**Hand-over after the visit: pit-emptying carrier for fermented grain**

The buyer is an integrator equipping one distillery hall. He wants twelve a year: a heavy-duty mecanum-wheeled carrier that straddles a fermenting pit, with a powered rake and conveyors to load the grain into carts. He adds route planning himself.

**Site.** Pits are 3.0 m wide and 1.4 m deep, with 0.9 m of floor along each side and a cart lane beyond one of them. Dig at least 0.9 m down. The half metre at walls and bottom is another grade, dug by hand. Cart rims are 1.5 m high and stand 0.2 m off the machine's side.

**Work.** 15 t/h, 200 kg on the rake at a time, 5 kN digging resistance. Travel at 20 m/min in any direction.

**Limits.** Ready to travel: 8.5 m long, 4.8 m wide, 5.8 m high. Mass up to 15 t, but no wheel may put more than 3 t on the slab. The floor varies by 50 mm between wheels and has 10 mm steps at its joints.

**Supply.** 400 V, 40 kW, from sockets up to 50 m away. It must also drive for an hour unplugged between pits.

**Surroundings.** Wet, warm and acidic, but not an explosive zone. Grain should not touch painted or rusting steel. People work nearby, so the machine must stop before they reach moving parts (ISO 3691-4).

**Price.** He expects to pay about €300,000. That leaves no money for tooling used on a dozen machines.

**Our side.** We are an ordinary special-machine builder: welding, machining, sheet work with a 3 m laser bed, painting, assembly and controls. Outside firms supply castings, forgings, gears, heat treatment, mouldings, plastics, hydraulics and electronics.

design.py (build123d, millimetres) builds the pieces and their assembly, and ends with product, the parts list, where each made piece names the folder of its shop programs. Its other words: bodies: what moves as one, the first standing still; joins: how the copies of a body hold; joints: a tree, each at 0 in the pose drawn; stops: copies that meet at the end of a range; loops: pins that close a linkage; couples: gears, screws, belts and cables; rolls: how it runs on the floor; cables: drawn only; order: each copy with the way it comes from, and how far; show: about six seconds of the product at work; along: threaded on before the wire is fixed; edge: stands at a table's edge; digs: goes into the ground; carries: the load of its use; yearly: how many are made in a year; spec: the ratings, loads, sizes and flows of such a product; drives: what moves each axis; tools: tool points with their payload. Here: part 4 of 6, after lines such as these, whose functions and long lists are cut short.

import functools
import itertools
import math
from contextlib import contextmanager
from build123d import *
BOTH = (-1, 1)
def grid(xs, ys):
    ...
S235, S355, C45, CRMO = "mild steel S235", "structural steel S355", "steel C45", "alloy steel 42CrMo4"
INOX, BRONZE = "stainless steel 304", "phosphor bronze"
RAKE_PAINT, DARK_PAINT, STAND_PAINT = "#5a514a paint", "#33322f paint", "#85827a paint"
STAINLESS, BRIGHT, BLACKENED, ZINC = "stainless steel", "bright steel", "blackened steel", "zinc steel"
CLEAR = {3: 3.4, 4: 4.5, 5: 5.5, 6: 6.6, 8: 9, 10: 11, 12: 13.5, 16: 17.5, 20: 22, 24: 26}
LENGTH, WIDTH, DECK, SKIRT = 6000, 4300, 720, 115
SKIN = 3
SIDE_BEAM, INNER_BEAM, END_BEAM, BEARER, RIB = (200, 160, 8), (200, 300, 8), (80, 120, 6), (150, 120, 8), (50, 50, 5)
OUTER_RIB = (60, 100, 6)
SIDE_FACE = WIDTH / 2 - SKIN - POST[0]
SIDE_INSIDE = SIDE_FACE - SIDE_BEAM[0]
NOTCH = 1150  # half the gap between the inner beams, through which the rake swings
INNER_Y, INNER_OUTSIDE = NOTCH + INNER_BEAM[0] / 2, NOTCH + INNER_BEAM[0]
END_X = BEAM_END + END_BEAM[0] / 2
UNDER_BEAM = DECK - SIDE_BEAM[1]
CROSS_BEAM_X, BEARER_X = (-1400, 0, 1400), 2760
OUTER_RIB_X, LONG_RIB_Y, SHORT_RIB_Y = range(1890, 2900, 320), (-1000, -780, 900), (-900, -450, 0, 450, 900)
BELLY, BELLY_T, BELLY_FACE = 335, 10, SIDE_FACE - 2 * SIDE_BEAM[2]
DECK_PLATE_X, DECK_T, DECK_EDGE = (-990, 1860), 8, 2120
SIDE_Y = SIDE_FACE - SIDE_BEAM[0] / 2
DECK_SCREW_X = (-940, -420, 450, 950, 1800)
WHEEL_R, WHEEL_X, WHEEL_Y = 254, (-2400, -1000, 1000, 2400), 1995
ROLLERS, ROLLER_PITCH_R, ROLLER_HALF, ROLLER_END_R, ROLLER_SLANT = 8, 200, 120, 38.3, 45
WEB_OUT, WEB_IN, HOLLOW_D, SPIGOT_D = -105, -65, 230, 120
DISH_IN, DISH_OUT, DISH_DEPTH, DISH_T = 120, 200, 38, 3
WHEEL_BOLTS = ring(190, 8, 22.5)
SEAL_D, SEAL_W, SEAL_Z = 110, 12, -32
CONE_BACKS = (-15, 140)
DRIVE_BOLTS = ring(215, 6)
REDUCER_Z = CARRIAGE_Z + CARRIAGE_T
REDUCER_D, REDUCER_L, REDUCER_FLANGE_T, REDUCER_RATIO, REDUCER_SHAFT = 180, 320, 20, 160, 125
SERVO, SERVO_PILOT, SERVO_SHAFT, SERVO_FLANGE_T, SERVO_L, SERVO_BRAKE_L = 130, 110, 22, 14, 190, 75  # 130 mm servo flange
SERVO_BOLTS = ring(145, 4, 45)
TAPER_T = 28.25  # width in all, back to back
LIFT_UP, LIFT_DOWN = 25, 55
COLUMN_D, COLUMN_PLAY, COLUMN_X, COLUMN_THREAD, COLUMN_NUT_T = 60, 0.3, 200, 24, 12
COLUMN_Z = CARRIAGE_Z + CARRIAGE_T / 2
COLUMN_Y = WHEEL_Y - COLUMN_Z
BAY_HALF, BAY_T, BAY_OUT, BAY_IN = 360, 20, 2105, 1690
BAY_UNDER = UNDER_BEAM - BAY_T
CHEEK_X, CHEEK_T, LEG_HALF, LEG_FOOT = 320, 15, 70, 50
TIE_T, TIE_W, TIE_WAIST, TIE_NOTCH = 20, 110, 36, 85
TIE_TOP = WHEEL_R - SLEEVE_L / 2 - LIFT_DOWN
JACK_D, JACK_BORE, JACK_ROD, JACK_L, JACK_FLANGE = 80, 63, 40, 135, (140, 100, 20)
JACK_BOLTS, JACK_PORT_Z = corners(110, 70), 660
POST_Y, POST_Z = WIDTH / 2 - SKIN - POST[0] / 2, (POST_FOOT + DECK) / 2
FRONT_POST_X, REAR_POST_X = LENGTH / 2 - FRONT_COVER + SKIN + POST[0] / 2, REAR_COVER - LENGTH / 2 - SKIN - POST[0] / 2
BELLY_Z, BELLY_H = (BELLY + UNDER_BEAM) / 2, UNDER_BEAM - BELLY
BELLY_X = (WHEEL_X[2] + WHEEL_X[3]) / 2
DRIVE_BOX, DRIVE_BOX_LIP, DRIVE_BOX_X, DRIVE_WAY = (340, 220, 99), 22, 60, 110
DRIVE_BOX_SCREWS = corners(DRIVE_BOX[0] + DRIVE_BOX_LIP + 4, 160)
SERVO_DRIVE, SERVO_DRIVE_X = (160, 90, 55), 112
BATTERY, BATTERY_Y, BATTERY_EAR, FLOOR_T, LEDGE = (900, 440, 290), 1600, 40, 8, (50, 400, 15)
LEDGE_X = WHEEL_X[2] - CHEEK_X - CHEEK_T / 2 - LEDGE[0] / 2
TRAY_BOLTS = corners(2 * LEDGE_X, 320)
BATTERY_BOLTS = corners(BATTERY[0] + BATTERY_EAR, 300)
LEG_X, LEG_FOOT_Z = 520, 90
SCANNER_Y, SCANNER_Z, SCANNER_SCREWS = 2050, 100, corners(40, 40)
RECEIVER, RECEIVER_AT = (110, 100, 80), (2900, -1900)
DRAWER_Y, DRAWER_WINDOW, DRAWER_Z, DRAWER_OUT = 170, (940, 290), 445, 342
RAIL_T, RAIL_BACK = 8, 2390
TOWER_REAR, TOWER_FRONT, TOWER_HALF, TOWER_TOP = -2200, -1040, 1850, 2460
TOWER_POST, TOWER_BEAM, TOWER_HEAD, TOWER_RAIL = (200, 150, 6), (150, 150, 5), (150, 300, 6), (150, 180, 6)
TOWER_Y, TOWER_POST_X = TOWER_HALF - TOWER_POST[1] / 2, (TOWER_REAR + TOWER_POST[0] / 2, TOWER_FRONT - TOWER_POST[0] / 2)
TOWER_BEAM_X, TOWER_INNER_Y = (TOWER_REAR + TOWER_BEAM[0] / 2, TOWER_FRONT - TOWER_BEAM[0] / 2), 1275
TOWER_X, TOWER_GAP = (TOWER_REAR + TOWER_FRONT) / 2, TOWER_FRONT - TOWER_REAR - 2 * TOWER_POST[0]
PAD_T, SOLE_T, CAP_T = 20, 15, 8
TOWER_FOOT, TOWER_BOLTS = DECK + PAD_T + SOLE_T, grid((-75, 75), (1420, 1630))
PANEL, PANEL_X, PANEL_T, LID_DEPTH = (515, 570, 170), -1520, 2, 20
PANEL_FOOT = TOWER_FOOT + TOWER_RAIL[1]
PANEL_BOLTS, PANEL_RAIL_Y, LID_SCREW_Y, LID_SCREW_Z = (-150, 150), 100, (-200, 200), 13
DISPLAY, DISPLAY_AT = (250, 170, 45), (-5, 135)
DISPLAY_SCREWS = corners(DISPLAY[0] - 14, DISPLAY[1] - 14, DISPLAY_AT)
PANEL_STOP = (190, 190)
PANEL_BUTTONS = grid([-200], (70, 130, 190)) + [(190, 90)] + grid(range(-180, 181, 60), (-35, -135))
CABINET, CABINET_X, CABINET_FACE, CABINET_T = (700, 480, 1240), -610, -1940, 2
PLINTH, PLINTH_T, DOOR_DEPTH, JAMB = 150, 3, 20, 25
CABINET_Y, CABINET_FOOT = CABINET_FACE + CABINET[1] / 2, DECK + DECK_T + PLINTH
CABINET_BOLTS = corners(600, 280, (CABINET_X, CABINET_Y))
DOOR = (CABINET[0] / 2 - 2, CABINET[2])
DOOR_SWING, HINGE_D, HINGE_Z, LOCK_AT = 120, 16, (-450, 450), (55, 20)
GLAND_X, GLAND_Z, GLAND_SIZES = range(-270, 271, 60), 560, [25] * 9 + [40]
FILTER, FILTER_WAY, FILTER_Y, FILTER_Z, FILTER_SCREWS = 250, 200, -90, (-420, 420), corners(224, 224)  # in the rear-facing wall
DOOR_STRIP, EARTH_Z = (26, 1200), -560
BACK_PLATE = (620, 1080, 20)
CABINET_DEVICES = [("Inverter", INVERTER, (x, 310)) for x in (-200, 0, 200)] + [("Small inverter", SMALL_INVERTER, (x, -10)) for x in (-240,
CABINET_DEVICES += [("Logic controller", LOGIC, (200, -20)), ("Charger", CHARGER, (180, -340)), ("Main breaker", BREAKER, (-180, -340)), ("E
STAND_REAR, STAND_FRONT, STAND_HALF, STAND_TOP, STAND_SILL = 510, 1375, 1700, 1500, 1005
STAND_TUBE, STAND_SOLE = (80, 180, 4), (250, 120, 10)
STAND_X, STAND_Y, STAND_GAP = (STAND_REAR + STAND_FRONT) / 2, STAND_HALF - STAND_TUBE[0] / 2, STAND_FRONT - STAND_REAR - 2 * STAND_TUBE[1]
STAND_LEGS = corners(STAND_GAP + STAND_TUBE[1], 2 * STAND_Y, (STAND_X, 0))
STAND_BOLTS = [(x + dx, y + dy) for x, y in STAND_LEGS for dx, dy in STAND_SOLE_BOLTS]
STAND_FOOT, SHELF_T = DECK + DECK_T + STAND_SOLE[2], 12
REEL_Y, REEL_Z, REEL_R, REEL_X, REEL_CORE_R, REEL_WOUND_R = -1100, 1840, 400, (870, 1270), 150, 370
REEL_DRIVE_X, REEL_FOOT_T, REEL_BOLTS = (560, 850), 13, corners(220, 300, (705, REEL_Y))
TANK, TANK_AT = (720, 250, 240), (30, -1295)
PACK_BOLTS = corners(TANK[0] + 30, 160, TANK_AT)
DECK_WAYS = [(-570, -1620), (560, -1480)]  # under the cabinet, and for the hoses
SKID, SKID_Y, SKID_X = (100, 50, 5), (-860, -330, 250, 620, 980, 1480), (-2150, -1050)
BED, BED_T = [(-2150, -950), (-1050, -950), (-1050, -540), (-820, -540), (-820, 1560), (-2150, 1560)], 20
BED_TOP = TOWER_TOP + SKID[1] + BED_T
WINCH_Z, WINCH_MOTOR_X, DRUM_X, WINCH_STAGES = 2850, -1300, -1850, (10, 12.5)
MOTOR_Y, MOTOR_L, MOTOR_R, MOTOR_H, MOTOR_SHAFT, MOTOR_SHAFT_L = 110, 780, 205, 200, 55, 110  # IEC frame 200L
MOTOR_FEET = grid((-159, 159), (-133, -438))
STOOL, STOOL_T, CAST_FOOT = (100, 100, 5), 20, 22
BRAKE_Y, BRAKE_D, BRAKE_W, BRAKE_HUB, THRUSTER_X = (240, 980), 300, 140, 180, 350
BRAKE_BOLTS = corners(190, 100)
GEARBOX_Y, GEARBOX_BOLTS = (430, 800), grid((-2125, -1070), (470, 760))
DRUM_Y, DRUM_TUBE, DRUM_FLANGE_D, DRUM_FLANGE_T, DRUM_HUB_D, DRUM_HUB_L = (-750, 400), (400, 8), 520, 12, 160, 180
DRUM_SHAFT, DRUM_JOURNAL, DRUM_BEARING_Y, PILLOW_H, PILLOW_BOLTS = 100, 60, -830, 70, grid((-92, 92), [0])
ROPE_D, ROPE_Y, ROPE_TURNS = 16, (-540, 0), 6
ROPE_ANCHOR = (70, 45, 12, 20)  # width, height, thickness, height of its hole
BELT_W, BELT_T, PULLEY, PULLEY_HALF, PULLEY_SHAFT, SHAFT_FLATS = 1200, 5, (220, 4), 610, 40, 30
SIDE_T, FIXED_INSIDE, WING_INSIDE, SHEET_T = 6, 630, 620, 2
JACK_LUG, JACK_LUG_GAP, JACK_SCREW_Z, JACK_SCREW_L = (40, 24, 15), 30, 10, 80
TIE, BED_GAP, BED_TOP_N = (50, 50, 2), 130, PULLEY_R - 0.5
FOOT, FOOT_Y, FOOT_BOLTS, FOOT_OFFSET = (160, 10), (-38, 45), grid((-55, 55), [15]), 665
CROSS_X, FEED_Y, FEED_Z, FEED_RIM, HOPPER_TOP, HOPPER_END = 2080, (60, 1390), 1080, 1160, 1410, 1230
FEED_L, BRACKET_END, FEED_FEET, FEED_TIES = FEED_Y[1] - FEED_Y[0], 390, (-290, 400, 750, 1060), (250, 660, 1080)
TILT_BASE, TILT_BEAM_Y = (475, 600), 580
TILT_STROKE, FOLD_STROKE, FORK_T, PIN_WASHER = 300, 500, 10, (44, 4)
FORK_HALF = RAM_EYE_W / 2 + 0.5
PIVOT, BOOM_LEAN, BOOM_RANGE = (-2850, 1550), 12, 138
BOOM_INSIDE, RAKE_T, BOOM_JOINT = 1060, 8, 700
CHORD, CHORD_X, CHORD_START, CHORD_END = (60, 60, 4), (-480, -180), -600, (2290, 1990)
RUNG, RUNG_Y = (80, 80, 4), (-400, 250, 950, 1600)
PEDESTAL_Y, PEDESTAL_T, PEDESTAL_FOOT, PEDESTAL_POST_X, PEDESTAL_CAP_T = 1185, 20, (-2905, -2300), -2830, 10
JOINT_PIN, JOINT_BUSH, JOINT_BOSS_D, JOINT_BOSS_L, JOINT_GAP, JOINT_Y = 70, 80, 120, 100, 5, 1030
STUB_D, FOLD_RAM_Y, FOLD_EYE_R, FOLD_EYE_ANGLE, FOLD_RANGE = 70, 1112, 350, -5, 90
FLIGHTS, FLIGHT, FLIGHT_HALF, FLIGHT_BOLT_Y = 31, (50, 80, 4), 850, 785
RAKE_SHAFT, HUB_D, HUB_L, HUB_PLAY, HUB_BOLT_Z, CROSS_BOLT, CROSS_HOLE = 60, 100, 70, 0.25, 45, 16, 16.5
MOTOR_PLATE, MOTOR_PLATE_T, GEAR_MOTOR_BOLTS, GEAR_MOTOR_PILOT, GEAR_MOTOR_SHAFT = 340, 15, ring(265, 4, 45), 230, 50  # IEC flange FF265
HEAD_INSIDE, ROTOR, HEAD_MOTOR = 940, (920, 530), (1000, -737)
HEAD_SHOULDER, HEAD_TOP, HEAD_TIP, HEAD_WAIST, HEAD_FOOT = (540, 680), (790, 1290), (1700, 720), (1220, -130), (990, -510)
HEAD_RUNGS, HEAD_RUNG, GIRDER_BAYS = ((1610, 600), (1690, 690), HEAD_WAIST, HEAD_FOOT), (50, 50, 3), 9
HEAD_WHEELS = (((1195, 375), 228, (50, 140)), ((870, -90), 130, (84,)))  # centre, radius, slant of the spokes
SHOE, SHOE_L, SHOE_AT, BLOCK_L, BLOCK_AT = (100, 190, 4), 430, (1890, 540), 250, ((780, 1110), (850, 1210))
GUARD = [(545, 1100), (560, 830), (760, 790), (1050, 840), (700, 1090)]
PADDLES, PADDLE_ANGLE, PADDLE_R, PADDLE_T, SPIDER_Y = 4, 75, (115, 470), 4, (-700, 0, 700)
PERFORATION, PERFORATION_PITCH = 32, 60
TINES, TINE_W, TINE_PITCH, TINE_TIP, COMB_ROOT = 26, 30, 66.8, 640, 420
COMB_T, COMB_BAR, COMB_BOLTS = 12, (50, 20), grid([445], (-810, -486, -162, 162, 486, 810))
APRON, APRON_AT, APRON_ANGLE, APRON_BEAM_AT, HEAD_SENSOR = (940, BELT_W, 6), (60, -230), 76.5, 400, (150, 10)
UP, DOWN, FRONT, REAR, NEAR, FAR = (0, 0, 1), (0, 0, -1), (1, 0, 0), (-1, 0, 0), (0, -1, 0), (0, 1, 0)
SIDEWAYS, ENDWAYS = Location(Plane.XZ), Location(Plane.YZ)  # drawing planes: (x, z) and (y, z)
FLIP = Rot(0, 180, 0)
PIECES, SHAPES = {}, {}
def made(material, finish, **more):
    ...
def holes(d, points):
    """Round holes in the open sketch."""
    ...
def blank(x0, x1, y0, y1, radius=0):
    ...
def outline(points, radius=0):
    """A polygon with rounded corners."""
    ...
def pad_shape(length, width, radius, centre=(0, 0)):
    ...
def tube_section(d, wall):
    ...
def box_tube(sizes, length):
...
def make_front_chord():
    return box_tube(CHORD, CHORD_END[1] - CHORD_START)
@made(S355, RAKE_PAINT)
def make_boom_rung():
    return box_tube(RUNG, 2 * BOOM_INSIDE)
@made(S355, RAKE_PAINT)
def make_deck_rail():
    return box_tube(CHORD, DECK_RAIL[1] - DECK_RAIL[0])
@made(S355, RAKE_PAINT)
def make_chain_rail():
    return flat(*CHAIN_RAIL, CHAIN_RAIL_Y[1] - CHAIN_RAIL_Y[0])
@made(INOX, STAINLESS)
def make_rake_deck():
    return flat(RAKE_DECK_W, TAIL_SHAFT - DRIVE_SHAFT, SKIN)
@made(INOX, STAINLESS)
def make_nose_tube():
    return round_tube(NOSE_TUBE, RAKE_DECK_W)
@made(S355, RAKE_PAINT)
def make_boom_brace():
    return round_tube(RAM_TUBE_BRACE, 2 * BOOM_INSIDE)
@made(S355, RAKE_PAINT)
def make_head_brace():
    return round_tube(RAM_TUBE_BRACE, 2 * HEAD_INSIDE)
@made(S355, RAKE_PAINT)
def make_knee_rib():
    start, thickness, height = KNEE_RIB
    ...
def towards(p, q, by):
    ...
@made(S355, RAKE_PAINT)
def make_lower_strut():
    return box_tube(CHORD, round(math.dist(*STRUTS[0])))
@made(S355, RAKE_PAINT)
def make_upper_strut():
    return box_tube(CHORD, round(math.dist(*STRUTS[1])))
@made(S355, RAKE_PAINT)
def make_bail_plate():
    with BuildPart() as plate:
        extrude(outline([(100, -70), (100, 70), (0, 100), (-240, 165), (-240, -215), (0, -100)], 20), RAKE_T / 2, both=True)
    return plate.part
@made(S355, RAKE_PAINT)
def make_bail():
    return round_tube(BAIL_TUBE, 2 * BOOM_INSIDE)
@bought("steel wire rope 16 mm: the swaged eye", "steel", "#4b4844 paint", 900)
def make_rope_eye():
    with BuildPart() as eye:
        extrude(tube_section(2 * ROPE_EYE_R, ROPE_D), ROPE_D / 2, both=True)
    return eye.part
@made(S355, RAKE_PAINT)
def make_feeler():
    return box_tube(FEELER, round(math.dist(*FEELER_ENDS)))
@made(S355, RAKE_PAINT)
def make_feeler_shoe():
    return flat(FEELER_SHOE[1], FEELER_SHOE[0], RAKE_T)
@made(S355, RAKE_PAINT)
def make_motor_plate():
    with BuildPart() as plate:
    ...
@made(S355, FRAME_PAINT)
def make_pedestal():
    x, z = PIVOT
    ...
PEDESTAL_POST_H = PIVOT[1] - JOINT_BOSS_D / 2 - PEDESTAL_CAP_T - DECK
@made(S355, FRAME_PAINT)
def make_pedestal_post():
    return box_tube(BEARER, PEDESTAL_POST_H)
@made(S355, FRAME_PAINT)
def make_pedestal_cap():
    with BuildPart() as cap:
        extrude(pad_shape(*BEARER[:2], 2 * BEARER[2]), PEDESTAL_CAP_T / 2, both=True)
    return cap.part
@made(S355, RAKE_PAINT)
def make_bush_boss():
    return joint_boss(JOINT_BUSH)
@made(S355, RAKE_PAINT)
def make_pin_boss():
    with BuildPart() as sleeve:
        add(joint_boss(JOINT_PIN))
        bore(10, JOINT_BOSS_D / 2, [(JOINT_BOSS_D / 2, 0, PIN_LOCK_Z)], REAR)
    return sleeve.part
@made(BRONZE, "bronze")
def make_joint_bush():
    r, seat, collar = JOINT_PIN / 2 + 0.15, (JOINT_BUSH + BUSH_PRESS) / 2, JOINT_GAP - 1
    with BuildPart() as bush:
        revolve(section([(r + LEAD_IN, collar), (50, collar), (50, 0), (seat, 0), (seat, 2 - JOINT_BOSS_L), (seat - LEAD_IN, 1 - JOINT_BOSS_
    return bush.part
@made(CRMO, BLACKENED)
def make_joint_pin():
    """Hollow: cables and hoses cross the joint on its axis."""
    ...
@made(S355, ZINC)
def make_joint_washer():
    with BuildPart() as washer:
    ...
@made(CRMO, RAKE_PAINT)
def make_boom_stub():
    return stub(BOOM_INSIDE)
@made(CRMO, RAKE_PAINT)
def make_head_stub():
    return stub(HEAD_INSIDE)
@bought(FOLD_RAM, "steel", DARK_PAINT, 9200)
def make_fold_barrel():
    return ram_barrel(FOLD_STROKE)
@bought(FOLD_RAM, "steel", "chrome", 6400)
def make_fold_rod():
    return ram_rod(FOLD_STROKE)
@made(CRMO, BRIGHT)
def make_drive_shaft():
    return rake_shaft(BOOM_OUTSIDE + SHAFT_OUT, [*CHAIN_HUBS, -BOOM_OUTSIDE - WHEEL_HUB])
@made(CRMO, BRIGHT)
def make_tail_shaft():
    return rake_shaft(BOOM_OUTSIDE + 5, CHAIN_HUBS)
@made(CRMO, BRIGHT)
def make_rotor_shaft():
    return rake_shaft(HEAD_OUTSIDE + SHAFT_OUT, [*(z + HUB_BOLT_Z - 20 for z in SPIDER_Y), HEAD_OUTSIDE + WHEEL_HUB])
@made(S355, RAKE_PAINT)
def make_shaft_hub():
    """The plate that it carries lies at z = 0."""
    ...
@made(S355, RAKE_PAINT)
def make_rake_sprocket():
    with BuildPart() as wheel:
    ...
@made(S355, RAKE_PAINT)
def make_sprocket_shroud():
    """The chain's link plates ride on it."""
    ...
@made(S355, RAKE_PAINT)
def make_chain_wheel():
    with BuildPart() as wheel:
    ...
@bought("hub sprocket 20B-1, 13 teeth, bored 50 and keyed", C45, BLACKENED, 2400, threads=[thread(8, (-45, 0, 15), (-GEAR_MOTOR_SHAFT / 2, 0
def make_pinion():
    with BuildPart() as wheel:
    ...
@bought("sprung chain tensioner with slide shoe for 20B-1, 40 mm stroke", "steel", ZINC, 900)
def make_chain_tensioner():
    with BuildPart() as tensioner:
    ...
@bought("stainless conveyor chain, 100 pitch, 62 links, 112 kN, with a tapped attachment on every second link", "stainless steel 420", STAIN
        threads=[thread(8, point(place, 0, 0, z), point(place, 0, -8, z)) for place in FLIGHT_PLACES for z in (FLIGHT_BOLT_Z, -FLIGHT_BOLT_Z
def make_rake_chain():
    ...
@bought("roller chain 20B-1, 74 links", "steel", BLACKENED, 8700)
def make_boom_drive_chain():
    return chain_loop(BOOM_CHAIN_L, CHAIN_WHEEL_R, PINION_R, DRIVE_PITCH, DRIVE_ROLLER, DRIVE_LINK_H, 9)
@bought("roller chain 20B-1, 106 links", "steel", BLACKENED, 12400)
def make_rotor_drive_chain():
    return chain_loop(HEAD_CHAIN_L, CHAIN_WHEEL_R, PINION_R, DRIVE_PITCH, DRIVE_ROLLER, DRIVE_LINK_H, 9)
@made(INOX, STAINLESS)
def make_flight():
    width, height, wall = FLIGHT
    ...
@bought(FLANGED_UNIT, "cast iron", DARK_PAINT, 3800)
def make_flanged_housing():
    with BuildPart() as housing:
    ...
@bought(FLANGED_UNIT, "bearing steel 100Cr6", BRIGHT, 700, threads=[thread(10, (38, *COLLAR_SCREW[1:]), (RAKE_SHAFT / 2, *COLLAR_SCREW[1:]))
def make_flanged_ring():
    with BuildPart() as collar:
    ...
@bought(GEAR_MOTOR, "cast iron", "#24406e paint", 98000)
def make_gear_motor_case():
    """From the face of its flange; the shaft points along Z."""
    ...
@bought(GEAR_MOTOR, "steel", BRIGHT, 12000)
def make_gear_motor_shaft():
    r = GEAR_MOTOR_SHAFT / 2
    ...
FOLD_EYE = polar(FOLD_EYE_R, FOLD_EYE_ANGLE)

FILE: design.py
@made(S355, RAKE_PAINT)
def make_head_plate():
    knee, edge = (0, 0), HEAD_MOTOR[1] + MOTOR_PLATE / 2
    crest = (600, 1060)
    with BuildPart() as plate:
        with BuildSketch():
            add(outline([(-65, 55), (490, 700), (555, 1085), (775, 1345), (1760, 730), (1265, -155), (1140, edge), (860, edge), (-40, -75)]))
            disc(knee, 85)
            lattice([(knee, HEAD_SHOULDER, FOLD_EYE), (FOLD_EYE, HEAD_SHOULDER, ROTOR), (HEAD_SHOULDER, crest, ROTOR), (crest, HEAD_TOP, ROTOR), (HEAD_TOP, HEAD_TIP, ROTOR), (ROTOR, HEAD_TIP, HEAD_WAIST),
                     (FOLD_EYE, ROTOR, HEAD_WAIST), (FOLD_EYE, HEAD_WAIST, HEAD_FOOT)], 70)
            disc(ROTOR, 130)
            disc(FOLD_EYE, 90)
            for centre, radius, spokes in HEAD_WHEELS:  # spoked rings that stiffen the lattice
                with Locations(centre):
                    add(tube_section(2 * radius, 25))
                    for slant in spokes:
                        Rectangle(2 * radius - 20, 25, rotation=slant)
            shaft_seat(*ROTOR)
            tensioner_seat(HEAD_TENSIONER, 10)
            add(pad_shape(110, 60, 10, HEAD_SENSOR))
            holes(5, device_screws(TILT_SENSOR[0], HEAD_SENSOR))
            holes(JOINT_BOSS_D + 0.4, [knee])
            holes(STUB_D + 0.4, [FOLD_EYE])
        extrude(amount=RAKE_T / 2, both=True)
    return plate.part


HEAD_CHORDS = {"Knee chord": (towards((0, 0), HEAD_SHOULDER, 100), HEAD_SHOULDER), "Foot chord": (towards((0, -10), HEAD_FOOT, 100), towards(HEAD_FOOT, (0, -10), 150)),
               "Tip chord": (towards(HEAD_WAIST, HEAD_RUNGS[0], 50), towards(HEAD_RUNGS[0], HEAD_WAIST, 50))}
SCRAPER_ARM = (HEAD_TOP, towards(HEAD_TIP, HEAD_TOP, -220))


@made(S355, RAKE_PAINT)
def make_knee_chord():
    return box_tube(CHORD, round(math.dist(*HEAD_CHORDS["Knee chord"])))


@made(S355, RAKE_PAINT)
def make_foot_chord():
    return box_tube(CHORD, round(math.dist(*HEAD_CHORDS["Foot chord"])))


@made(S355, RAKE_PAINT)
def make_tip_chord():
    return box_tube(CHORD, round(math.dist(*HEAD_CHORDS["Tip chord"])))


@made(S355, STAND_PAINT)
def make_head_rung():
    return box_tube(HEAD_RUNG, 2 * HEAD_INSIDE)


@made(INOX, STAINLESS)
def make_apron():
    """The rotor pushes the grain up it, to where the flights turn."""
    return flat(*APRON)


@made(S355, RAKE_PAINT)
def make_apron_beam():
    return box_tube(RUNG, 2 * (HEAD_INSIDE - CHORD[0]))


GIRDER_H = round(math.dist(HEAD_WAIST, HEAD_FOOT) - HEAD_RUNG[0] - 0.5)


@made(S355, STAND_PAINT)
def make_girder_web():
    with BuildPart() as web:
        with BuildSketch():
            Rectangle(GIRDER_H, 2 * (HEAD_INSIDE - 70))
            lattice(warren(10 - GIRDER_H / 2, GIRDER_H / 2 - 10, 90 - HEAD_INSIDE, HEAD_INSIDE - 90, GIRDER_BAYS), 30)
        extrude(amount=RAKE_T / 2, both=True)
    return web.part


@made(S355, RAKE_PAINT)
def make_scraper_arm():
    return box_tube(CHORD, round(math.dist(*SCRAPER_ARM)))


@made(S355, RAKE_PAINT)
def make_scraper_shoe():
    return box_tube(SHOE, SHOE_L)


@made(S355, RAKE_PAINT)
def make_scraper_block():
    return box_tube(SHOE, BLOCK_L)


@made(S355, "#8a7340 paint")
def make_side_guard():
    with BuildPart() as guard:
        extrude(outline(GUARD, 20), SKIN / 2, both=True)
    return guard.part


@made(S355, RAKE_PAINT)
def make_spider():
    with BuildPart() as spider:
        with BuildSketch():
            Circle(110)
            with PolarLocations(0, PADDLES):
                add(outline([(0, 0), (0, -100), (PADDLE_R[1], -50), (PADDLE_R[1], -COMB_BAR[1]), (COMB_ROOT, -COMB_BAR[1]), (COMB_ROOT, 0)]))
            holes(HUB_D + 0.4, [(0, 0)])
        extrude(amount=RAKE_T / 2, both=True)
    return spider.part


@made(INOX, STAINLESS)
def make_paddle():
    """X away from the shaft."""
    count = (2 * FLIGHT_HALF - 80) // PERFORATION_PITCH
    with BuildPart() as paddle:
        with BuildSketch():
            blank(*PADDLE_R, -FLIGHT_HALF, FLIGHT_HALF, 10)
            holes(PERFORATION, [(COMB_ROOT - 40 - 52 * row, (k - (count - 1 - row % 2) / 2) * PERFORATION_PITCH) for row in range(3) for k in range(count - row % 2)])
            holes(CLEAR[10], COMB_BOLTS)
        extrude(amount=PADDLE_T / 2, both=True)
    return paddle.part


@made(S355, RAKE_PAINT)
def make_comb_bar():
    with BuildPart() as bar:
        add(flat(*COMB_BAR, 2 * FLIGHT_HALF))
        bore(10, COMB_BAR[1], [(0, COMB_BAR[1] / 2, -y) for _, y in COMB_BOLTS], NEAR)
    return bar.part


@made(INOX, STAINLESS)
def make_comb():
    with BuildPart() as comb:
        with BuildSketch():
            blank(COMB_ROOT, PADDLE_R[1], -FLIGHT_HALF, (TINES - 1) * TINE_PITCH + TINE_W - FLIGHT_HALF)
            for k in range(TINES):
                y = k * TINE_PITCH - FLIGHT_HALF
                add(outline([(PADDLE_R[1], y), (TINE_TIP, y + 9), (TINE_TIP, y + TINE_W - 9), (PADDLE_R[1], y + TINE_W)]))
            holes(CLEAR[10], COMB_BOLTS)
        extrude(amount=COMB_T / 2, both=True)
    return comb.part


# Where each copy stands, what it moves with, and the way it comes in. The calls below follow the order of assembly.
PLACES, BODIES, STEPS = {}, {"frame": []}, [[]]
JOINS, SEAMS, JOINTS, STOPS, LOOPS, COUPLES, DRIVES, CABLES = [], [], [], [], [], [], [], []


def along_x(x, y, z):
    return Location(Plane((x, y, z), x_dir=FAR, z_dir=FRONT))


def along_y(x, y, z):
    return Location(Plane((x, y, z), x_dir=REAR, z_dir=FAR))


def between(p, q, z):
    """A tube that lies in a drawing plane, from p to q."""
    return Location(Plane(((p[0] + q[0]) / 2, (p[1] + q[1]) / 2, z), x_dir=UP, z_dir=(q[0] - p[0], q[1] - p[1], 0)))


def place_of(copy):
    name, _, number = copy.rpartition("-")
    return PLACES[name][int(number) - 1]


def stand(name, body, places):
    """Places copies of a piece and gives their names."""
    places = [places] if isinstance(places, Location) else list(places)
    first = len(PLACES.setdefault(name, []))
    PLACES[name] += places
    copies = [f"{name}-{first + k + 1}" for k in range(len(places))]
    BODIES.setdefault(body, []).extend(copies)
    return copies


def step(copies, way=None, travel=300, **more):
    STEPS[-1].append({"put": list(copies), **({"from": list(way), "travel": travel} if way else {}), **more})


def put(name, body, places, way=None, travel=300, own=None, **more):
    """Places copies and fits them: from way, or from own, a direction in each copy's own coordinates."""
    copies = stand(name, body, places)
    ways = {}
    for copy in copies:
        ways.setdefault(heading(place_of(copy), own) if own else way, []).append(copy)
    for direction, some in ways.items():
        step(some, direction, travel, **more)
    return copies

def screws(kind, d, length, body, places, travel=None, then=None):
    """then: gives, for a place, the further moves of a bolt that lies under an overhang."""
    title, standard, make = kind
    name, travel = f"{title} M{d}x{length}", travel or length + 5
    PIECES[name] = {"bought": f"{standard} M{d}x{length}"}
    SHAPES[name] = functools.partial(make, d, length)
    if not then:
        return put(name, body, places, own=UP, travel=travel)
    for place in places:
        put(name, body, place, path=[list(heading(place, (0, 0, travel))), *then(place)])


def nuts(kind, d, body, places, travel=25, **more):
    title, standard, make = kind
    name = f"{title} M{d}"
    PIECES[name] = {"bought": f"{standard} M{d}"}
    SHAPES[name] = functools.partial(make, d)
    return put(name, body, places, own=None if more else UP, travel=travel, **more)


def clinch(d, body, places, sheet):
    join("press", nuts(CLINCH, d, body, places, 6), sheet)


def facing(way, points):
    return [Location(Plane(p, z_dir=way)) for p in points]


def fit_device(name, body, place, length, travel=40):
    put(name, body, place, own=UP, travel=travel)
    screws(CAP, 5, 8, body, spots(place, 3, device_screws(length)))


def spots(frame, z, points, flip=False):
    return [frame * Pos(x, y, z) * (FLIP if flip else Location()) for x, y in points]


@contextmanager
def bench(name, way=None, travel=300, **more):
    """What is put inside is built aside, then fitted as one."""
    STEPS.append([])
    yield
    steps = STEPS.pop()
    STEPS[-1].append({"group": name, "steps": steps})
    step(["@" + name], way, travel, **more)


def join(how, firsts, seconds):
    JOINS.extend([a, b, how] for a, b in zip(firsts, itertools.cycle(seconds)))


def weld(copies, *others):
    """MIG fillets on steel, TIG on stainless: each copy to those of the others that it touches."""
    SEAMS.extend(itertools.product(copies, itertools.chain(*others)))
    return copies


def welds():
    solids = {copy: place_of(copy) * SHAPES[copy.rpartition("-")[0]]() for copy in {c for pair in SEAMS for c in pair}}
    boxes = {copy: solid.bounding_box(optimal=False) for copy, solid in solids.items()}
    near = lambda a, b: all(lo < hi + 1 for lo, hi in zip([*a.min, *b.min], [*b.max, *a.max]))
    return [[a, b, "weld"] for a, b in SEAMS if near(boxes[a], boxes[b]) and solids[a].distance_to(solids[b]) < 0.6]


def joint(name, kind, on, place, way=UP, **more):
    """A joint that moves the body of the same name, about or along way at place."""
    JOINTS.append({"name": name, "type": kind, "on": on, "moves": name, "at": point(place, 0, 0, 0), "axis": heading(place, way), **more})


def hub(x, side):
    """A wheel's frame: Z runs inboard along the axle, Y up."""
    return Location(Plane((x, side * WHEEL_Y, WHEEL_R), x_dir=(side, 0, 0), z_dir=(0, -side, 0)))


def bay(x, side, z):
    """Over a wheel's columns: Y runs inboard, Z up."""
    return Pos(x, side * COLUMN_Y, z) * Rot(0, 0, 90 + 90 * side)


def outward(x, side):
    """A drawing plane across the chassis, its X running outboard."""
    return Pos(x, 0, 0) * Rot(0, 0, 90 - 90 * side) * ENDWAYS


STATIONS = grid(WHEEL_X, BOTH)

# The frame is welded first
inner = put("Inner beam", "frame", along_x(0, -INNER_Y, DECK - INNER_BEAM[1] / 2))
cross = put("Cross beam", "frame", [along_y(x, 0, DECK - INNER_BEAM[1] / 2) for x in CROSS_BEAM_X], UP, 400)
inner += put("Inner beam", "frame", along_x(0, INNER_Y, DECK - INNER_BEAM[1] / 2), FAR)
weld(cross, inner)
cheeks = weld(put("Cheek", "frame", [outward(x + i * CHEEK_X, s) for x, s in STATIONS for i in BOTH], own=FRONT), inner)
bays = weld(put("Bay plate", "frame", [bay(x, s, UNDER_BEAM - BAY_T / 2) for x, s in STATIONS], own=NEAR, travel=500), cheeks)
sides = [put("Side beam", "frame", along_x(0, s * SIDE_Y, DECK - SIDE_BEAM[1] / 2), UP)[0] for s in BOTH]
weld(sides, cheeks, bays)
weld(put("Column tie", "frame", [bay(x, s, TIE_TOP - TIE_T / 2) for x, s in STATIONS], DOWN, 100), cheeks)


rib_z = DECK - RIB[1] / 2
bearer = weld(put("Bearer", "frame", along_y(BEARER_X, 0, DECK - BEARER[1] / 2), UP), inner)
ends = put("Front beam", "frame", along_y(END_X, 0, DECK - END_BEAM[1] / 2), FRONT) + put("Rear beam", "frame", [along_y(-END_X, s * (SIDE_FACE + NOTCH) / 2, DECK - END_BEAM[1] / 2) * Rot(0, 90 - 90 * s, 0) for s in BOTH], REAR)
weld(ends, inner, sides)
ribs = put("Outer rib", "frame", [along_y(x, s * (SIDE_INSIDE + INNER_OUTSIDE) / 2, DECK - OUTER_RIB[1] / 2) for x, s in grid(OUTER_RIB_X, BOTH)], UP)
ribs += put("Long rib", "frame", [along_x(sum(LONG_RIB_X) / 2, y, rib_z) for y in LONG_RIB_Y], UP) + put("Short rib", "frame", [along_x(sum(SHORT_RIB_X) / 2, y, rib_z) for y in SHORT_RIB_Y], UP)
weld(ribs, inner, sides, cross, bearer, ends)
POST_TURN = {(1, 1): 0, (-1, 1): 90, (-1, -1): 180, (1, -1): 270}  # by the two faces that carry screws
posts = []
for s, way in zip(BOTH, (NEAR, FAR)):
    posts += put("Post", "frame", [Pos(x, s * POST_Y, POST_Z) * Rot(0, 0, POST_TURN[e, s]) for x, e in ((END_X, 1), (FRONT_POST_X, -1), (REAR_POST_X, 1), (-END_X, -1))], way)
weld(posts, sides, ends)
weld(put("Skirt post", "frame", [Pos(e * END_X, s * INNER_Y, SKIRT_POST_Z) * Rot(0, 0, 90 - 90 * e) for e, s in grid(BOTH, BOTH)], own=FRONT), ends, inner)
belly_plates = {}
for name, x in (("Front belly plate", BELLY_X), ("Middle belly plate", 0), ("Rear belly plate", -BELLY_X)):
    belly_plates[x] = weld(put(name, "frame", [Pos(x, s * (BELLY_FACE - BELLY_T / 2), BELLY_Z) * SIDEWAYS for s in BOTH], DOWN, 240), sides)
FRAME_EARTH = Pos(CHEEK_X + CHEEK_T / 2 - WHEEL_X[2], DECK_WAYS[0][1] - 80, DECK - 90) * Rot(0, 90, 0)
weld(put("Earth stud", "frame", FRAME_EARTH, FRONT, 30), cheeks)
weld(put("Battery ledge", "frame", [Pos(i * LEDGE_X, s * BATTERY_Y, BELLY + FLOOR_T + LEDGE[2] / 2) for i, s in grid(BOTH, BOTH)], DOWN, 400), cheeks)
legs = [Pos(LEG_X, s * (SIDE_FACE + RIB[1] / 2), (DECK + LEG_FOOT_Z) / 2) * Rot(0, 0, 90 - 90 * s) for s in BOTH]
weld(put("Sensor leg", "frame", legs, own=FAR), sides)
weld(put("Drawer rail", "frame", [Pos(0, DRAWER_Y + s * (DRAWER_WINDOW[0] + RAIL_T) / 2, 0) * SIDEWAYS for s in BOTH], DOWN), bearer, ends)
weld(put("Receiver plate", "frame", Pos(*RECEIVER_AT, DECK + DECK_T / 2), UP), sides, ends)
scanner_corners = [Rot(0, 0, turn) * Pos(LENGTH / 2, y, 0) for turn, y in ((0, -SCANNER_Y), (180, -SCANNER_Y), (180, SCANNER_Y))]
weld(put("Scanner bracket", "frame", scanner_corners, DOWN), posts)


TOWER_FEET = [Pos(x, 0, 0) * Rot(0, 0, turn) for x in TOWER_POST_X for turn in (0, 180)]
weld(put("Tower pad", "frame", [foot * Pos(0, 0, DECK + PAD_T / 2) for foot in TOWER_FEET], UP), inner, sides)


TRANSFER_FEET = [Pos(x, s * FOOT_OFFSET, z - FOOT[1]) * Rot(0, 0, 90 - 90 * s) for x, z in TRANSFER_LEGS for s in BOTH]
CROSS_FEET = [Pos(CROSS_X + s * FOOT_OFFSET, y, DECK + PAD_T) * Rot(0, 0, -90 * s) for y, s in grid(FEED_FEET, BOTH)]
weld(put("Foot pad", "frame", [foot * Pos(0, 0, -PAD_T / 2) for foot in TRANSFER_FEET[:2] + CROSS_FEET], UP), cross, bearer)
tilt_beam = weld(put("Tilt beam", "frame", along_x(sum(LONG_RIB_X) / 2, TILT_BEAM_Y, DECK - END_BEAM[1] / 2), UP), cross, bearer)
weld(put("Tilt lug", "frame", [Pos(CROSS_X + s * (FORK_HALF + FORK_T / 2), 0, 0) * ENDWAYS for s in BOTH], NEAR, 150), tilt_beam)


pivot = Pos(PIVOT[0], 0, PIVOT[1]) * SIDEWAYS
pedestals = weld(put("Pedestal", "frame", [Pos(0, s * PEDESTAL_Y, 0) * SIDEWAYS for s in BOTH], UP), inner)
pedestal_posts = [Pos(PEDESTAL_POST_X, s * (PEDESTAL_Y + (PEDESTAL_T + BEARER[1]) / 2), DECK + PEDESTAL_POST_H / 2) for s in BOTH]
pedestals += weld(put("Pedestal post", "frame", pedestal_posts, UP), inner, pedestals)
weld(put("Pedestal cap", "frame", [post * Pos(0, 0, (PEDESTAL_POST_H + PEDESTAL_CAP_T) / 2) for post in pedestal_posts], UP), pedestals)
pivot_seats = [pivot * Rot(turn, 0, 0) * Pos(0, 0, JOINT_Y + JOINT_BOSS_L + JOINT_GAP) for turn in (180, 0)]
weld(put("Pin boss", "frame", pivot_seats, own=UP, travel=120), pedestals[:2])


WHEELS = []


def wheel_station(n, x, side):
    frame, top = hub(x, side), bay(x, side, BAY_UNDER)
    lift, wheel, rotor = f"suspension {n}", f"wheel {n}", f"motor {n}"
    outboard, inboard = heading(frame, DOWN), heading(frame)
    hand = 1 if x * side > 0 else -1  # the upper rollers point at the middle of the chassis

    jack = stand("Jack barrel", "frame", top) + stand("Jack rod", lift, top)
    step(jack, path=[[0, 0, -JACK_L - 5], [0, side * 450, 0]])
    screws(CAP, 12, 35, "frame", spots(top, -JACK_FLANGE[2], JACK_BOLTS, flip=True))

    with bench(f"drive {n}", path=[[0, 0, -ROD_THREAD_L - 5], [0, side * 1100, 0]]):
        carriage = put("Carriage", lift, frame * Pos(0, 0, COLUMN_Z))
        guides = [frame * Pos(i * COLUMN_X, 0, COLUMN_Z) * Rot(-90, 0, 0) for i in BOTH]
        sleeves = weld(put("Guide sleeve", lift, guides, UP), carriage)
        join("press", put("Guide bush", lift, guides, UP), sleeves)
        with bench(f"hub {n}", outboard, 50):
            housing = put("Axle housing", lift, frame)
            seats = [frame * Pos(0, 0, CONE_BACKS[0] + TAPER_T) * FLIP, frame * Pos(0, 0, CONE_BACKS[1] - TAPER_T)]
            join("press", put("Taper outer ring", lift, seats, own=UP, travel=80), housing)
            cones = put("Taper inner ring", wheel, seats[0], outboard, 80)
            join("press", put("Axle seal", lift, frame * Pos(0, 0, SEAL_Z), outboard, 30), housing)
            axle = put("Axle", wheel, frame, outboard, 220)
            join("press", cones + put("Taper inner ring", wheel, seats[1], inboard, 80), axle)
            put("Axle nut", wheel, frame * Pos(0, 0, CONE_BACKS[1]), inboard, 50)
        gear, motor = frame * Pos(0, 0, REDUCER_Z), frame * Pos(0, 0, REDUCER_Z + REDUCER_L)
        reducer = stand("Reducer case", lift, gear) + stand("Reducer output", wheel, gear) + stand("Reducer input", rotor, gear)
        step(reducer, inboard, 140)
        screws(CAP, 16, 90, lift, spots(gear, REDUCER_FLANGE_T, DRIVE_BOLTS))
        servo = stand("Servo stator", lift, motor) + stand("Servo rotor", rotor, motor)
        step(servo, inboard, 70)
        screws(CAP, 8, 30, lift, spots(motor, SERVO_FLANGE_T, SERVO_BOLTS))
    put("Guide column", "frame", spots(top, 0, grid((-COLUMN_X, COLUMN_X), [0])), DOWN, 520)
    put("Column nut", "frame", spots(top, BAY_T, grid((-COLUMN_X, COLUMN_X), [0])), path=[[0, 0, 20], [0, -side * 170, 0], [0, 0, -700]])

    treads = []
    with bench(wheel, outboard):
        put("Left wheel body" if hand > 0 else "Right wheel body", wheel, frame)
        for k in range(ROLLERS):
            seat, roller = frame * roller_seat(hand, k), f"roller {n}.{k + 1}"
            with bench(roller, heading(seat, FRONT), 120):
                core = put("Roller core", roller, seat)
                treads += put("Roller tread", roller, seat, own=UP)  # cast round the core, not slid on
                join("overmould", treads[-1:], core)
                join("press", put("Roller bearing", roller, [seat * turn * Pos(0, 0, ROLLER_HALF) for turn in (Location(), FLIP)], own=UP, travel=40), core)
            put("Roller pin", wheel, seat, own=DOWN, travel=320)
            joint(roller, "hinge", wheel, seat)
    put("Wheel disc", wheel, frame * Pos(0, 0, WEB_OUT), outboard, 60)
    screws(CAP, 16, 70, wheel, spots(frame, WEB_OUT - DISH_T, WHEEL_BOLTS, flip=True))

    joint(lift, "slide", "frame", frame * Pos(0, 0, COLUMN_Z), FAR, range=[-LIFT_DOWN, LIFT_UP])
    joint(wheel, "hinge", lift, Pos(frame.position), FAR)
    joint(rotor, "hinge", lift, Pos(motor.position), FAR)
    COUPLES.append({"follows": rotor, "drive": wheel, "ratio": REDUCER_RATIO, "between": [reducer[2], reducer[1]], "unit": True})
    # The jack's "brake" is its check valve in the power pack
    DRIVES.append({"joint": lift, "by": jack, "rated": 40000, "peak": 49000, "speed": 10, "brake": True})
    DRIVES.append({"joint": wheel, "by": servo, "rated": 900, "peak": 2000, "speed": 110, "brake": True})
    WHEELS.append([wheel, *treads])


for number, station in enumerate(STATIONS, 1):
    wheel_station(number, *station)


def control(name, body, places, thickness):
    """An operator from the front of a panel, its contact block from behind."""
    put(name, body, places, own=UP, travel=30)
    put("Contact block", body, [place * Pos(0, 0, -thickness) for place in places], own=DOWN, travel=15)


def quarter_turn(name, body, place, thickness, turned=0):
    handle = place * Rot(0, 0, turned)
    parts = stand("Lock body", body, place) + stand("Lock handle", name, handle)
    step(parts, heading(place), 40)
    put("Lock nut", body, place * Pos(0, 0, -thickness), own=DOWN, travel=30)
    put("Lock tongue", name, handle * Pos(0, 0, -24.5), own=DOWN, travel=20)
    screws(CAP, 6, 12, name, [handle * Pos(0, 0, -28.5) * FLIP])
    joint(name, "hinge", body, place, range=[-turned, 90 - turned], holds_by=parts)
    STOPS.extend({"joint": name, "at": angle - turned, "between": parts[::-1]} for angle in (0, 90))


DRIVE_BOXES = {(x, s): Location(Plane((x, s * BELLY_FACE, BELLY_Z), x_dir=FRONT, z_dir=(0, s, 0))) for x, s in grid((DRIVE_BOX_X, BELLY_X), BOTH)}
for (x, s), wall in DRIVE_BOXES.items():
    join("snap", put("Belly grommet", "frame", wall, own=UP, travel=20), [belly_plates[BELLY_X if x == BELLY_X else 0][s > 0]])
    for i in BOTH:
        fit_device("Servo drive", "frame", wall * Pos(i * SERVO_DRIVE_X, 0, 0) * Rot(0, 0, 90), SERVO_DRIVE[0])
    put("Drive box", "frame", wall * Pos(0, 0, DRIVE_BOX[2]) * FLIP, own=DOWN, travel=100)
    screws(BUTTON, 6, 12, "frame", spots(wall, 2, DRIVE_BOX_SCREWS))
for s in BOTH:
    floor = Pos(0, s * BATTERY_Y, BELLY + FLOOR_T)
    with bench(f"battery {s}", DOWN, 650):
        put("Battery tray", "frame", floor * Pos(0, 0, -FLOOR_T / 2))
        put("Battery", "frame", floor, UP, 30)
        screws(CAP, 8, 12, "frame", spots(floor, 4, BATTERY_BOLTS))
    screws(HEX, 12, 25, "frame", spots(floor, -FLOOR_T, TRAY_BOLTS, flip=True))
near_deck = put("Near deck plate", "frame", Pos(0, 0, DECK + DECK_T / 2), UP, 50)
join("snap", put("Deck grommet", "frame", Pos(*DECK_WAYS[1], DECK + DECK_T), UP, 20), near_deck)
put("Far deck plate", "frame", Pos(0, 0, DECK + DECK_T / 2) * Rot(180, 0, 0), UP, 50)
screws(BUTTON, 8, 16, "frame", facing(UP, [(x, s * y, DECK + DECK_T) for x, y in grid(DECK_SCREW_X, (INNER_Y, SIDE_Y)) for s in BOTH]))


def sideways(x, y, z):
    """X forward, Y up, Z toward the near side."""
    return Pos(x, y, z) * SIDEWAYS


with bench("tower", UP, 1900):
    soles = put("Tower sole", "frame", [foot * Pos(0, 0, TOWER_FOOT - SOLE_T / 2) for foot in TOWER_FEET])
    uprights = put("Tower post", "frame", [Pos(x, s * TOWER_Y, (TOWER_FOOT + TOWER_TOP - CAP_T) / 2) for x, s in grid(TOWER_POST_X, BOTH)], UP)
    props = put("Tower inner post", "frame", [Pos(x, s * TOWER_INNER_Y, (TOWER_FOOT + TOWER_TOP - TOWER_BEAM[1]) / 2) for x, s in grid(TOWER_BEAM_X, BOTH)], UP)
    weld(uprights + props, soles)
    girders = weld(put("Tower beam", "frame", [along_y(x, 0, TOWER_TOP - TOWER_BEAM[1] / 2) for x in TOWER_BEAM_X], UP), uprights, props)
    weld(put("Tower rail", "frame", [along_x(TOWER_X, s * TOWER_Y, TOWER_FOOT + TOWER_RAIL[1] / 2) for s in BOTH], UP), uprights)
    weld(put("Tower head", "frame", [along_x(TOWER_X, s * TOWER_Y, TOWER_TOP - TOWER_HEAD[1] / 2) for s in BOTH], UP, 320), uprights)
    weld(put("Panel rail", "frame", along_x(TOWER_X, (TOWER_POST[1] + OUTER_RIB[0]) / 2 - TOWER_Y, PANEL_FOOT + PANEL[1] / 2 + PANEL_RAIL_Y), FAR, 100), uprights)
    caps = weld(put("Tower cap", "frame", [Pos(x, s * TOWER_Y, TOWER_TOP - CAP_T / 2) for x, s in grid(TOWER_POST_X, BOTH)], UP), uprights)
    weld(put("Lifting lug", "frame", [Pos(x, s * (TOWER_Y + 25), TOWER_TOP) * ENDWAYS for x, s in grid((TOWER_REAR + 25, TOWER_FRONT - 25), BOTH)], UP), caps)
    skids = weld(put("Skid", "frame", [along_x(sum(SKID_X) / 2, y, TOWER_TOP + SKID[1] / 2) for y in SKID_Y], UP), girders)
    bed = weld(put("Winch bed", "frame", Pos(0, 0, BED_TOP - BED_T / 2), UP), skids)
    stool = Pos(WINCH_MOTOR_X, MOTOR_Y + MOTOR_FEET_Y, 0)
    stool_rails = weld(put("Stool rail", "frame", [stool * along_y(i * 159, 0, BED_TOP + STOOL[1] / 2) for i in BOTH], UP), bed)
    weld(put("Stool top", "frame", stool * Pos(0, 0, WINCH_Z - MOTOR_H - STOOL_T / 2), UP), stool_rails)
    bearing_post = weld(put("Bearing post", "frame", Pos(DRUM_X, DRUM_BEARING_Y, BED_TOP + PEDESTAL_H / 2), UP), bed)
    weld(put("Bearing pad", "frame", Pos(DRUM_X, DRUM_BEARING_Y, WINCH_Z - PILLOW_H - STOOL_T / 2), UP), bearing_post)
screws(HEX, 20, 35, "frame", [place for foot in TOWER_FEET for place in spots(foot, TOWER_FOOT, TOWER_BOLTS)])

# The winch: drum and gearbox go on together, then brakes and motor
output_face, input_face = sideways(DRUM_X, GEARBOX_Y[0], WINCH_Z), sideways(WINCH_MOTOR_X, GEARBOX_Y[0], WINCH_Z)
layshaft = output_face * Pos(SHAFTS_APART / 2, 0, 0)
with bench("winch gear", UP, 400):
    gearbox = stand("Gearbox case", "frame", output_face) + stand("Gearbox output", "winch drum", output_face) + stand("Gearbox layshaft", "layshaft", layshaft) + stand("Gearbox input", "winch motor", input_face)
    step(gearbox)
    with bench("rope drum", NEAR, DRUM_HUB_L + 20):
        barrel_tube = put("Drum barrel", "winch drum", sideways(DRUM_X, sum(DRUM_Y) / 2, WINCH_Z))
        flanges = put("Drum flange", "winch drum", sideways(DRUM_X, DRUM_Y[0] + DRUM_FLANGE_T / 2, WINCH_Z), NEAR, 50) + put("Drum flange", "winch drum", sideways(DRUM_X, DRUM_Y[1] - DRUM_FLANGE_T / 2, WINCH_Z), FAR, 50)
        weld(barrel_tube + put("Drum hub", "winch drum", sideways(DRUM_X, DRUM_Y[1], WINCH_Z), FAR, DRUM_HUB_L + 20) + put("Drum journal", "winch drum", sideways(DRUM_X, DRUM_Y[0], WINCH_Z), NEAR, 60), flanges)
        coils = [sideways(DRUM_X, y - ROPE_D, WINCH_Z) * Rot(0, 0, 180) for y in ROPE_Y]
        weld(put("Rope anchor", "winch drum", [coil * Pos(0, 0, ANCHOR_Z + ROPE_ANCHOR[2] / 2) for coil in coils], DOWN, 80), barrel_tube)
        join("linked", put("Rope turns", "winch drum", coils, in_place="wound"), barrel_tube)
    plummer = sideways(DRUM_X, DRUM_BEARING_Y, WINCH_Z)
    step(stand("Plummer housing", "frame", plummer) + stand("Plummer ring", "winch drum", plummer), NEAR, 80)
screws(HEX, 16, 40, "frame", facing(UP, at_height(BED_TOP + CAST_FOOT, GEARBOX_BOLTS)) + facing(UP, [(DRUM_X + x, DRUM_BEARING_Y, WINCH_Z - PILLOW_H + CAST_FOOT) for x, _ in PILLOW_BOLTS]))
for y, way in zip(BRAKE_Y, (NEAR, FAR)):
    brake = sideways(WINCH_MOTOR_X, y, WINCH_Z)
    step(stand("Brake frame", "frame", brake) + stand("Thruster", "frame", brake), way, 130 if way == NEAR else 700)
    screws(HEX, 16, 40, "frame", facing(UP, [(WINCH_MOTOR_X + dx, y + dy, BED_TOP + CAST_FOOT) for dx, dy in BRAKE_BOLTS]))
    drum_place = brake * Rot(180, 0, 0)
    put("Brake drum", "winch motor", drum_place, way, 190)
    screws(GRUB, 10, 25, "winch motor", [drum_place * Pos(-MOTOR_SHAFT / 2 - 25, 0, BRAKE_HUB / 2 - 10) * Rot(0, -90, 0)])
motor_face = Location(Plane((WINCH_MOTOR_X, MOTOR_Y, WINCH_Z), x_dir=REAR, z_dir=FAR))
winch_motor = stand("Winch stator", "frame", motor_face) + stand("Winch rotor", "winch motor", motor_face * Rot(0, 0, 180))
step(winch_motor, NEAR, 120)
screws(HEX, 16, 40, "frame", facing(UP, [(WINCH_MOTOR_X + x, MOTOR_Y + y, WINCH_Z - MOTOR_H + CAST_FOOT) for x, y in MOTOR_FEET]),
       then=lambda place: [[math.copysign(80, place.position.X - WINCH_MOTOR_X), 0, 0], [0, 0, 500]])
joint("winch drum", "hinge", "frame", output_face)
joint("winch motor", "hinge", "frame", input_face)
joint("layshaft", "hinge", "frame", layshaft)
COUPLES.append({"follows": "layshaft", "drive": "winch drum", "ratio": -WINCH_STAGES[0], "between": [gearbox[2], gearbox[1]], "unit": True})
COUPLES.append({"follows": "winch motor", "drive": "layshaft", "ratio": -WINCH_STAGES[1], "between": [gearbox[3], gearbox[2]], "unit": True})


def glands(places, thickness, name="Gland"):
    put(name, "frame", places, own=UP, travel=20)
    put(f"{name} nut", "frame", [place * Pos(0, 0, -thickness) * FLIP for place in places], own=UP, travel=15)


panel_back = sideways(PANEL_X, PANEL_SEAT - TOWER_Y, PANEL_FOOT + PANEL[1] / 2)
panel_face = panel_back * Pos(0, 0, PANEL[2] + 5)
lid_screws = [panel_back * Pos(i * LID[0] / 2, y, PANEL[2] - LID_DEPTH + LID_SCREW_Z - PANEL_T) * Rot(0, i * 90, 0) for i, y in grid(BOTH, LID_SCREW_Y)]
clinch(5, "frame", [place * Pos(0, 0, -2 * PANEL_T - 0.5) * FLIP for place in lid_screws], put("Panel box", "frame", panel_back, NEAR))
screws(BUTTON, 6, 10, "frame", facing(UP, [(PANEL_X + x, -TOWER_Y, PANEL_FOOT + PANEL_T) for x in PANEL_BOLTS]) + spots(panel_back, PANEL_T, grid(PANEL_BOLTS, [PANEL_RAIL_Y])))
glands(spots(panel_back, 0, [PANEL_WAY], flip=True), PANEL_T)
with bench("panel lid", NEAR, 80):
    clinch(4, "frame", spots(panel_face, -PANEL_T, DISPLAY_SCREWS, flip=True), put("Panel lid", "frame", panel_face * FLIP))
    display = panel_face * Pos(*DISPLAY_AT)
    display_parts = stand("Display case", "frame", display) + stand("Display screen", "frame", display)
    step(display_parts, NEAR, 60)
    join("glue", display_parts[1:], display_parts[:1])  # bonded by its maker
    screws(CAP, 4, 10, "frame", spots(panel_face, 6, DISPLAY_SCREWS))
    control("Stop button", "frame", spots(panel_face, 0, [PANEL_STOP]), PANEL_T)
    control("Push button", "frame", spots(panel_face, 0, PANEL_BUTTONS), PANEL_T)
screws(BUTTON, 5, 8, "frame", lid_screws)

cabinet = Pos(CABINET_X, CABINET_Y, CABINET_FOOT + CABINET[2] / 2)
jamb, door_face = sideways(CABINET_X, CABINET_FACE, cabinet.position.Z), sideways(CABINET_X, CABINET_FACE - DOOR_DEPTH, cabinet.position.Z)
back_plate = sideways(CABINET_X, CABINET_FACE + CABINET[1] - CABINET_T - BACK_PLATE[2], cabinet.position.Z - 20)
hinges = {(i, z): Pos(CABINET_X + i * (CABINET[0] / 2 + HINGE_OUT), CABINET_FACE, cabinet.position.Z + z) * Rot(0, 90 - 90 * i, 0) for i, z in grid(BOTH, HINGE_Z)}
with bench("cabinet", UP, 100):
    shell = put("Cabinet shell", "frame", cabinet)
    vents = [cabinet * Pos(-CABINET[0] / 2, FILTER_Y, z) * Rot(0, 0, 180) * ENDWAYS for z in FILTER_Z]
    clinch(5, "frame", [place for wall in vents for place in spots(wall, -CABINET_T, FILTER_SCREWS, flip=True)], shell)
    with bench("back plate", NEAR, 500):
        mounting = put("Back plate", "frame", back_plate)
        clinch(5, "frame", spots(back_plate, -SKIN, BACK_PLATE_SCREWS, flip=True), mounting)
    weld(mounting, shell)
    lids = put("Cabinet floor", "frame", cabinet * Pos(0, 0, (CABINET_T - CABINET[2]) / 2), DOWN, 50) + put("Cabinet roof", "frame", cabinet * Pos(0, 0, (CABINET[2] - CABINET_T) / 2), UP, 50)
    plinth = put("Plinth", "frame", Pos(CABINET_X, CABINET_Y, DECK + DECK_T), DOWN, 50)
    weld(shell + plinth, lids)
    for name, size, centre in CABINET_DEVICES:
        fit_device(name, "frame", back_plate * Pos(*centre) * Rot(0, 0, 90), size[0], 500)
    weld(put("Mullion", "frame", jamb * Pos(0, 0, -2), NEAR, 50), lids)
    for name, wall in zip(("Filter fan", "Exit filter"), vents):
        put(name, "frame", wall, REAR, 120)
        screws(BUTTON, 5, 10, "frame", spots(wall, 6, FILTER_SCREWS))
    EARTH_STUDS = {"frame": cabinet * Pos(CABINET[0] / 2 - CABINET_T, 0, EARTH_Z) * Rot(0, -90, 0)}
    weld(put("Earth stud", "frame", EARTH_STUDS["frame"], REAR, 30), shell)
    for i, name in zip(BOTH, ("Left door", "Right door")):
        body = name.lower()
        EARTH_STUDS[body] = door_face * Pos(i * (DOOR[0] - 70), EARTH_Z, -CABINET_T) * FLIP
        with bench(body, NEAR, 50):
            leaf = put(name, body, door_face * Pos(i * (DOOR[0] / 2 + 2), 0, 0) * FLIP)
            weld(put("Earth stud", body, EARTH_STUDS[body], FAR, 30), leaf)
            if i > 0:
                weld(put("Door strip", body, door_face * Pos(2, 0, CABINET_T / 2), NEAR, 30), leaf)
        for z in HINGE_Z:
            parts = stand("Hinge post", "frame", hinges[i, z]) + stand("Hinge leaf", body, hinges[i, z])
            step(parts, (i, 0, 0), 30)
            weld(parts[:1], shell)
            weld(parts[1:], leaf)
        joint(body, "hinge", "frame", hinges[i, HINGE_Z[0]], range=[0, DOOR_SWING], holds_by="hand", after={"door lock": 90, **({"right door": DOOR_SWING} if i < 0 else {})})
        STOPS += [{"joint": body, "at": 0, "between": leaf + lids[1:]}, {"joint": body, "at": DOOR_SWING, "between": parts[::-1]}]
screws(CAP, 8, 12, "frame", facing(UP, at_height(DECK + DECK_T + PLINTH_T, CABINET_BOLTS)))
GLANDS = [(CABINET_X + x, CABINET_FACE + CABINET[1], cabinet.position.Z + GLAND_Z) for x in GLAND_X]
glands(facing(FAR, GLANDS[:-1]), CABINET_T)
glands(facing(FAR, GLANDS[-1:]), CABINET_T, "Mains gland")
join("snap", put("Plinth grommet", "frame", Pos(*DECK_WAYS[0], DECK + DECK_T + PLINTH_T), UP, 20), near_deck)
put("Lifting ring", "frame", spots(cabinet, CABINET[2] / 2, EYE_BOLTS), UP, 25)
nuts(LOCKING, 10, "frame", spots(cabinet, CABINET[2] / 2 - CABINET_T, EYE_BOLTS, flip=True))
quarter_turn("door lock", "right door", door_face * Pos(*LOCK_AT), CABINET_T)

power_pack = Pos(*TANK_AT, DECK + DECK_T)
put("Power pack", "frame", power_pack, UP)
screws(CAP, 6, 12, "frame", facing(UP, at_height(DECK + DECK_T + 5, PACK_BOLTS)))

with bench("stand", UP, 900):
    feet = put("Stand sole", "frame", [Pos(x, y, STAND_FOOT - STAND_SOLE[2] / 2) for x, y in STAND_LEGS])
    stand_legs = weld(put("Stand leg", "frame", [Pos(x, y, (STAND_FOOT + STAND_TOP) / 2) * Rot(0, 0, 90) for x, y in STAND_LEGS], UP), feet)
    for top in (STAND_SILL, STAND_TOP):
        weld(put("Stand rail", "frame", [along_x(STAND_X, s * STAND_Y, top - STAND_TUBE[1] / 2) for s in BOTH], UP), stand_legs)
    stand_beams = weld(put("Stand beam", "frame", [along_y(x, 0, STAND_TOP - STAND_TUBE[1] / 2) for x in (STAND_REAR + STAND_TUBE[0] / 2, STAND_FRONT - STAND_TUBE[0] / 2)], UP), stand_legs)
    weld(put("Stand cap", "frame", Pos(STAND_X, STAND_Y, STAND_TOP + 2), UP), stand_legs)
    weld(put("Reel shelf", "frame", Pos(0, 0, STAND_TOP + SHELF_T / 2), UP), stand_legs, stand_beams)
    weld(put("Foot pad", "frame", [foot * Pos(0, 0, -PAD_T / 2) for foot in TRANSFER_FEET[2:]], UP), stand_beams)
screws(CAP, 8, 20, "frame", facing(UP, at_height(STAND_FOOT, STAND_BOLTS)))
reel = Pos(0, REEL_Y, REEL_Z)
reel_parts = stand("Reel drive", "frame", reel) + stand("Reel drum", "reel", reel) + stand("Reel cable", "reel", reel)
step(reel_parts, UP, 150)
screws(HEX, 12, 25, "frame", facing(UP, at_height(STAND_TOP + SHELF_T + REEL_FOOT_T, REEL_BOLTS)))
joint("reel", "hinge", "frame", reel * Pos(REEL_X[0], 0, 0), FRONT)
DRIVES.append({"joint": "reel", "by": reel_parts[:2], "rated": 250, "peak": 400, "speed": 120, "brake": True})


LYING = Rot(-90, 0, 0)  # a sheet that lies along a belt


def pair(frame, z, place=Location()):
    return [frame * Pos(0, 0, s * z) * place for s in BOTH]


def ends_of(frame, z):
    """Both ends of an axis, each with Z outward."""
    return [frame * Rot(turn, 0, 0) * Pos(0, 0, z) for turn in (180, 0)]


def slider_bed(name, body, run, length, tie, stations, walls):
    cross_ties = weld(put(tie, body, [run * Pos(x, BED_TOP_N - SHEET_T - TIE[1] / 2) for x in stations], heading(run, FAR), 450), walls)
    weld(put(name, body, run * Pos(length / 2, BED_TOP_N - SHEET_T / 2) * LYING, heading(run, FAR), 450), walls, cross_ties)


def idler(name, carrier, axis, way):
    """The pulley with its bearings; its shaft comes later."""
    with bench(name, way, 350):
        tube = put("Idler tube", name, axis)
        discs = weld(put("Idler end", name, ends_of(axis, PULLEY_HALF), own=UP, travel=40), tube)
        for end, disc in zip(ends_of(axis, PULLEY_HALF), discs):
            rings = stand("Idler outer ring", name, end) + stand("Idler inner ring", carrier, end)
            step(rings, heading(end), 30)
            join("press", rings[:1], [disc])
    joint(name, "hinge", carrier, axis)
    return tube[0]


def jack_screw(body, edge, walls, away=()):
    """edge: on a wall, at the edge of the plate that the screw pushes along X; Z off the wall. away: the way on, out of the frame."""
    lug = edge * Pos(-JACK_LUG_GAP - JACK_LUG[2] / 2, 0, JACK_SCREW_Z) * Location(Plane((0, 0, 0), x_dir=NEAR, z_dir=REAR))
    weld(put("Jack lug", body, lug, path=[list(heading(edge, (0, 0, 30))), *away]), walls)
    nuts(NUT, 10, body, lug * Pos(0, 0, JACK_LUG[2] / 2), path=[list(heading(lug, (0, 0, 25))), *away])
    screws(HEX, 10, JACK_SCREW_L, body, [lug * Pos(0, 0, JACK_SCREW_L - JACK_LUG_GAP - JACK_LUG[2] / 2)], then=lambda _: away)
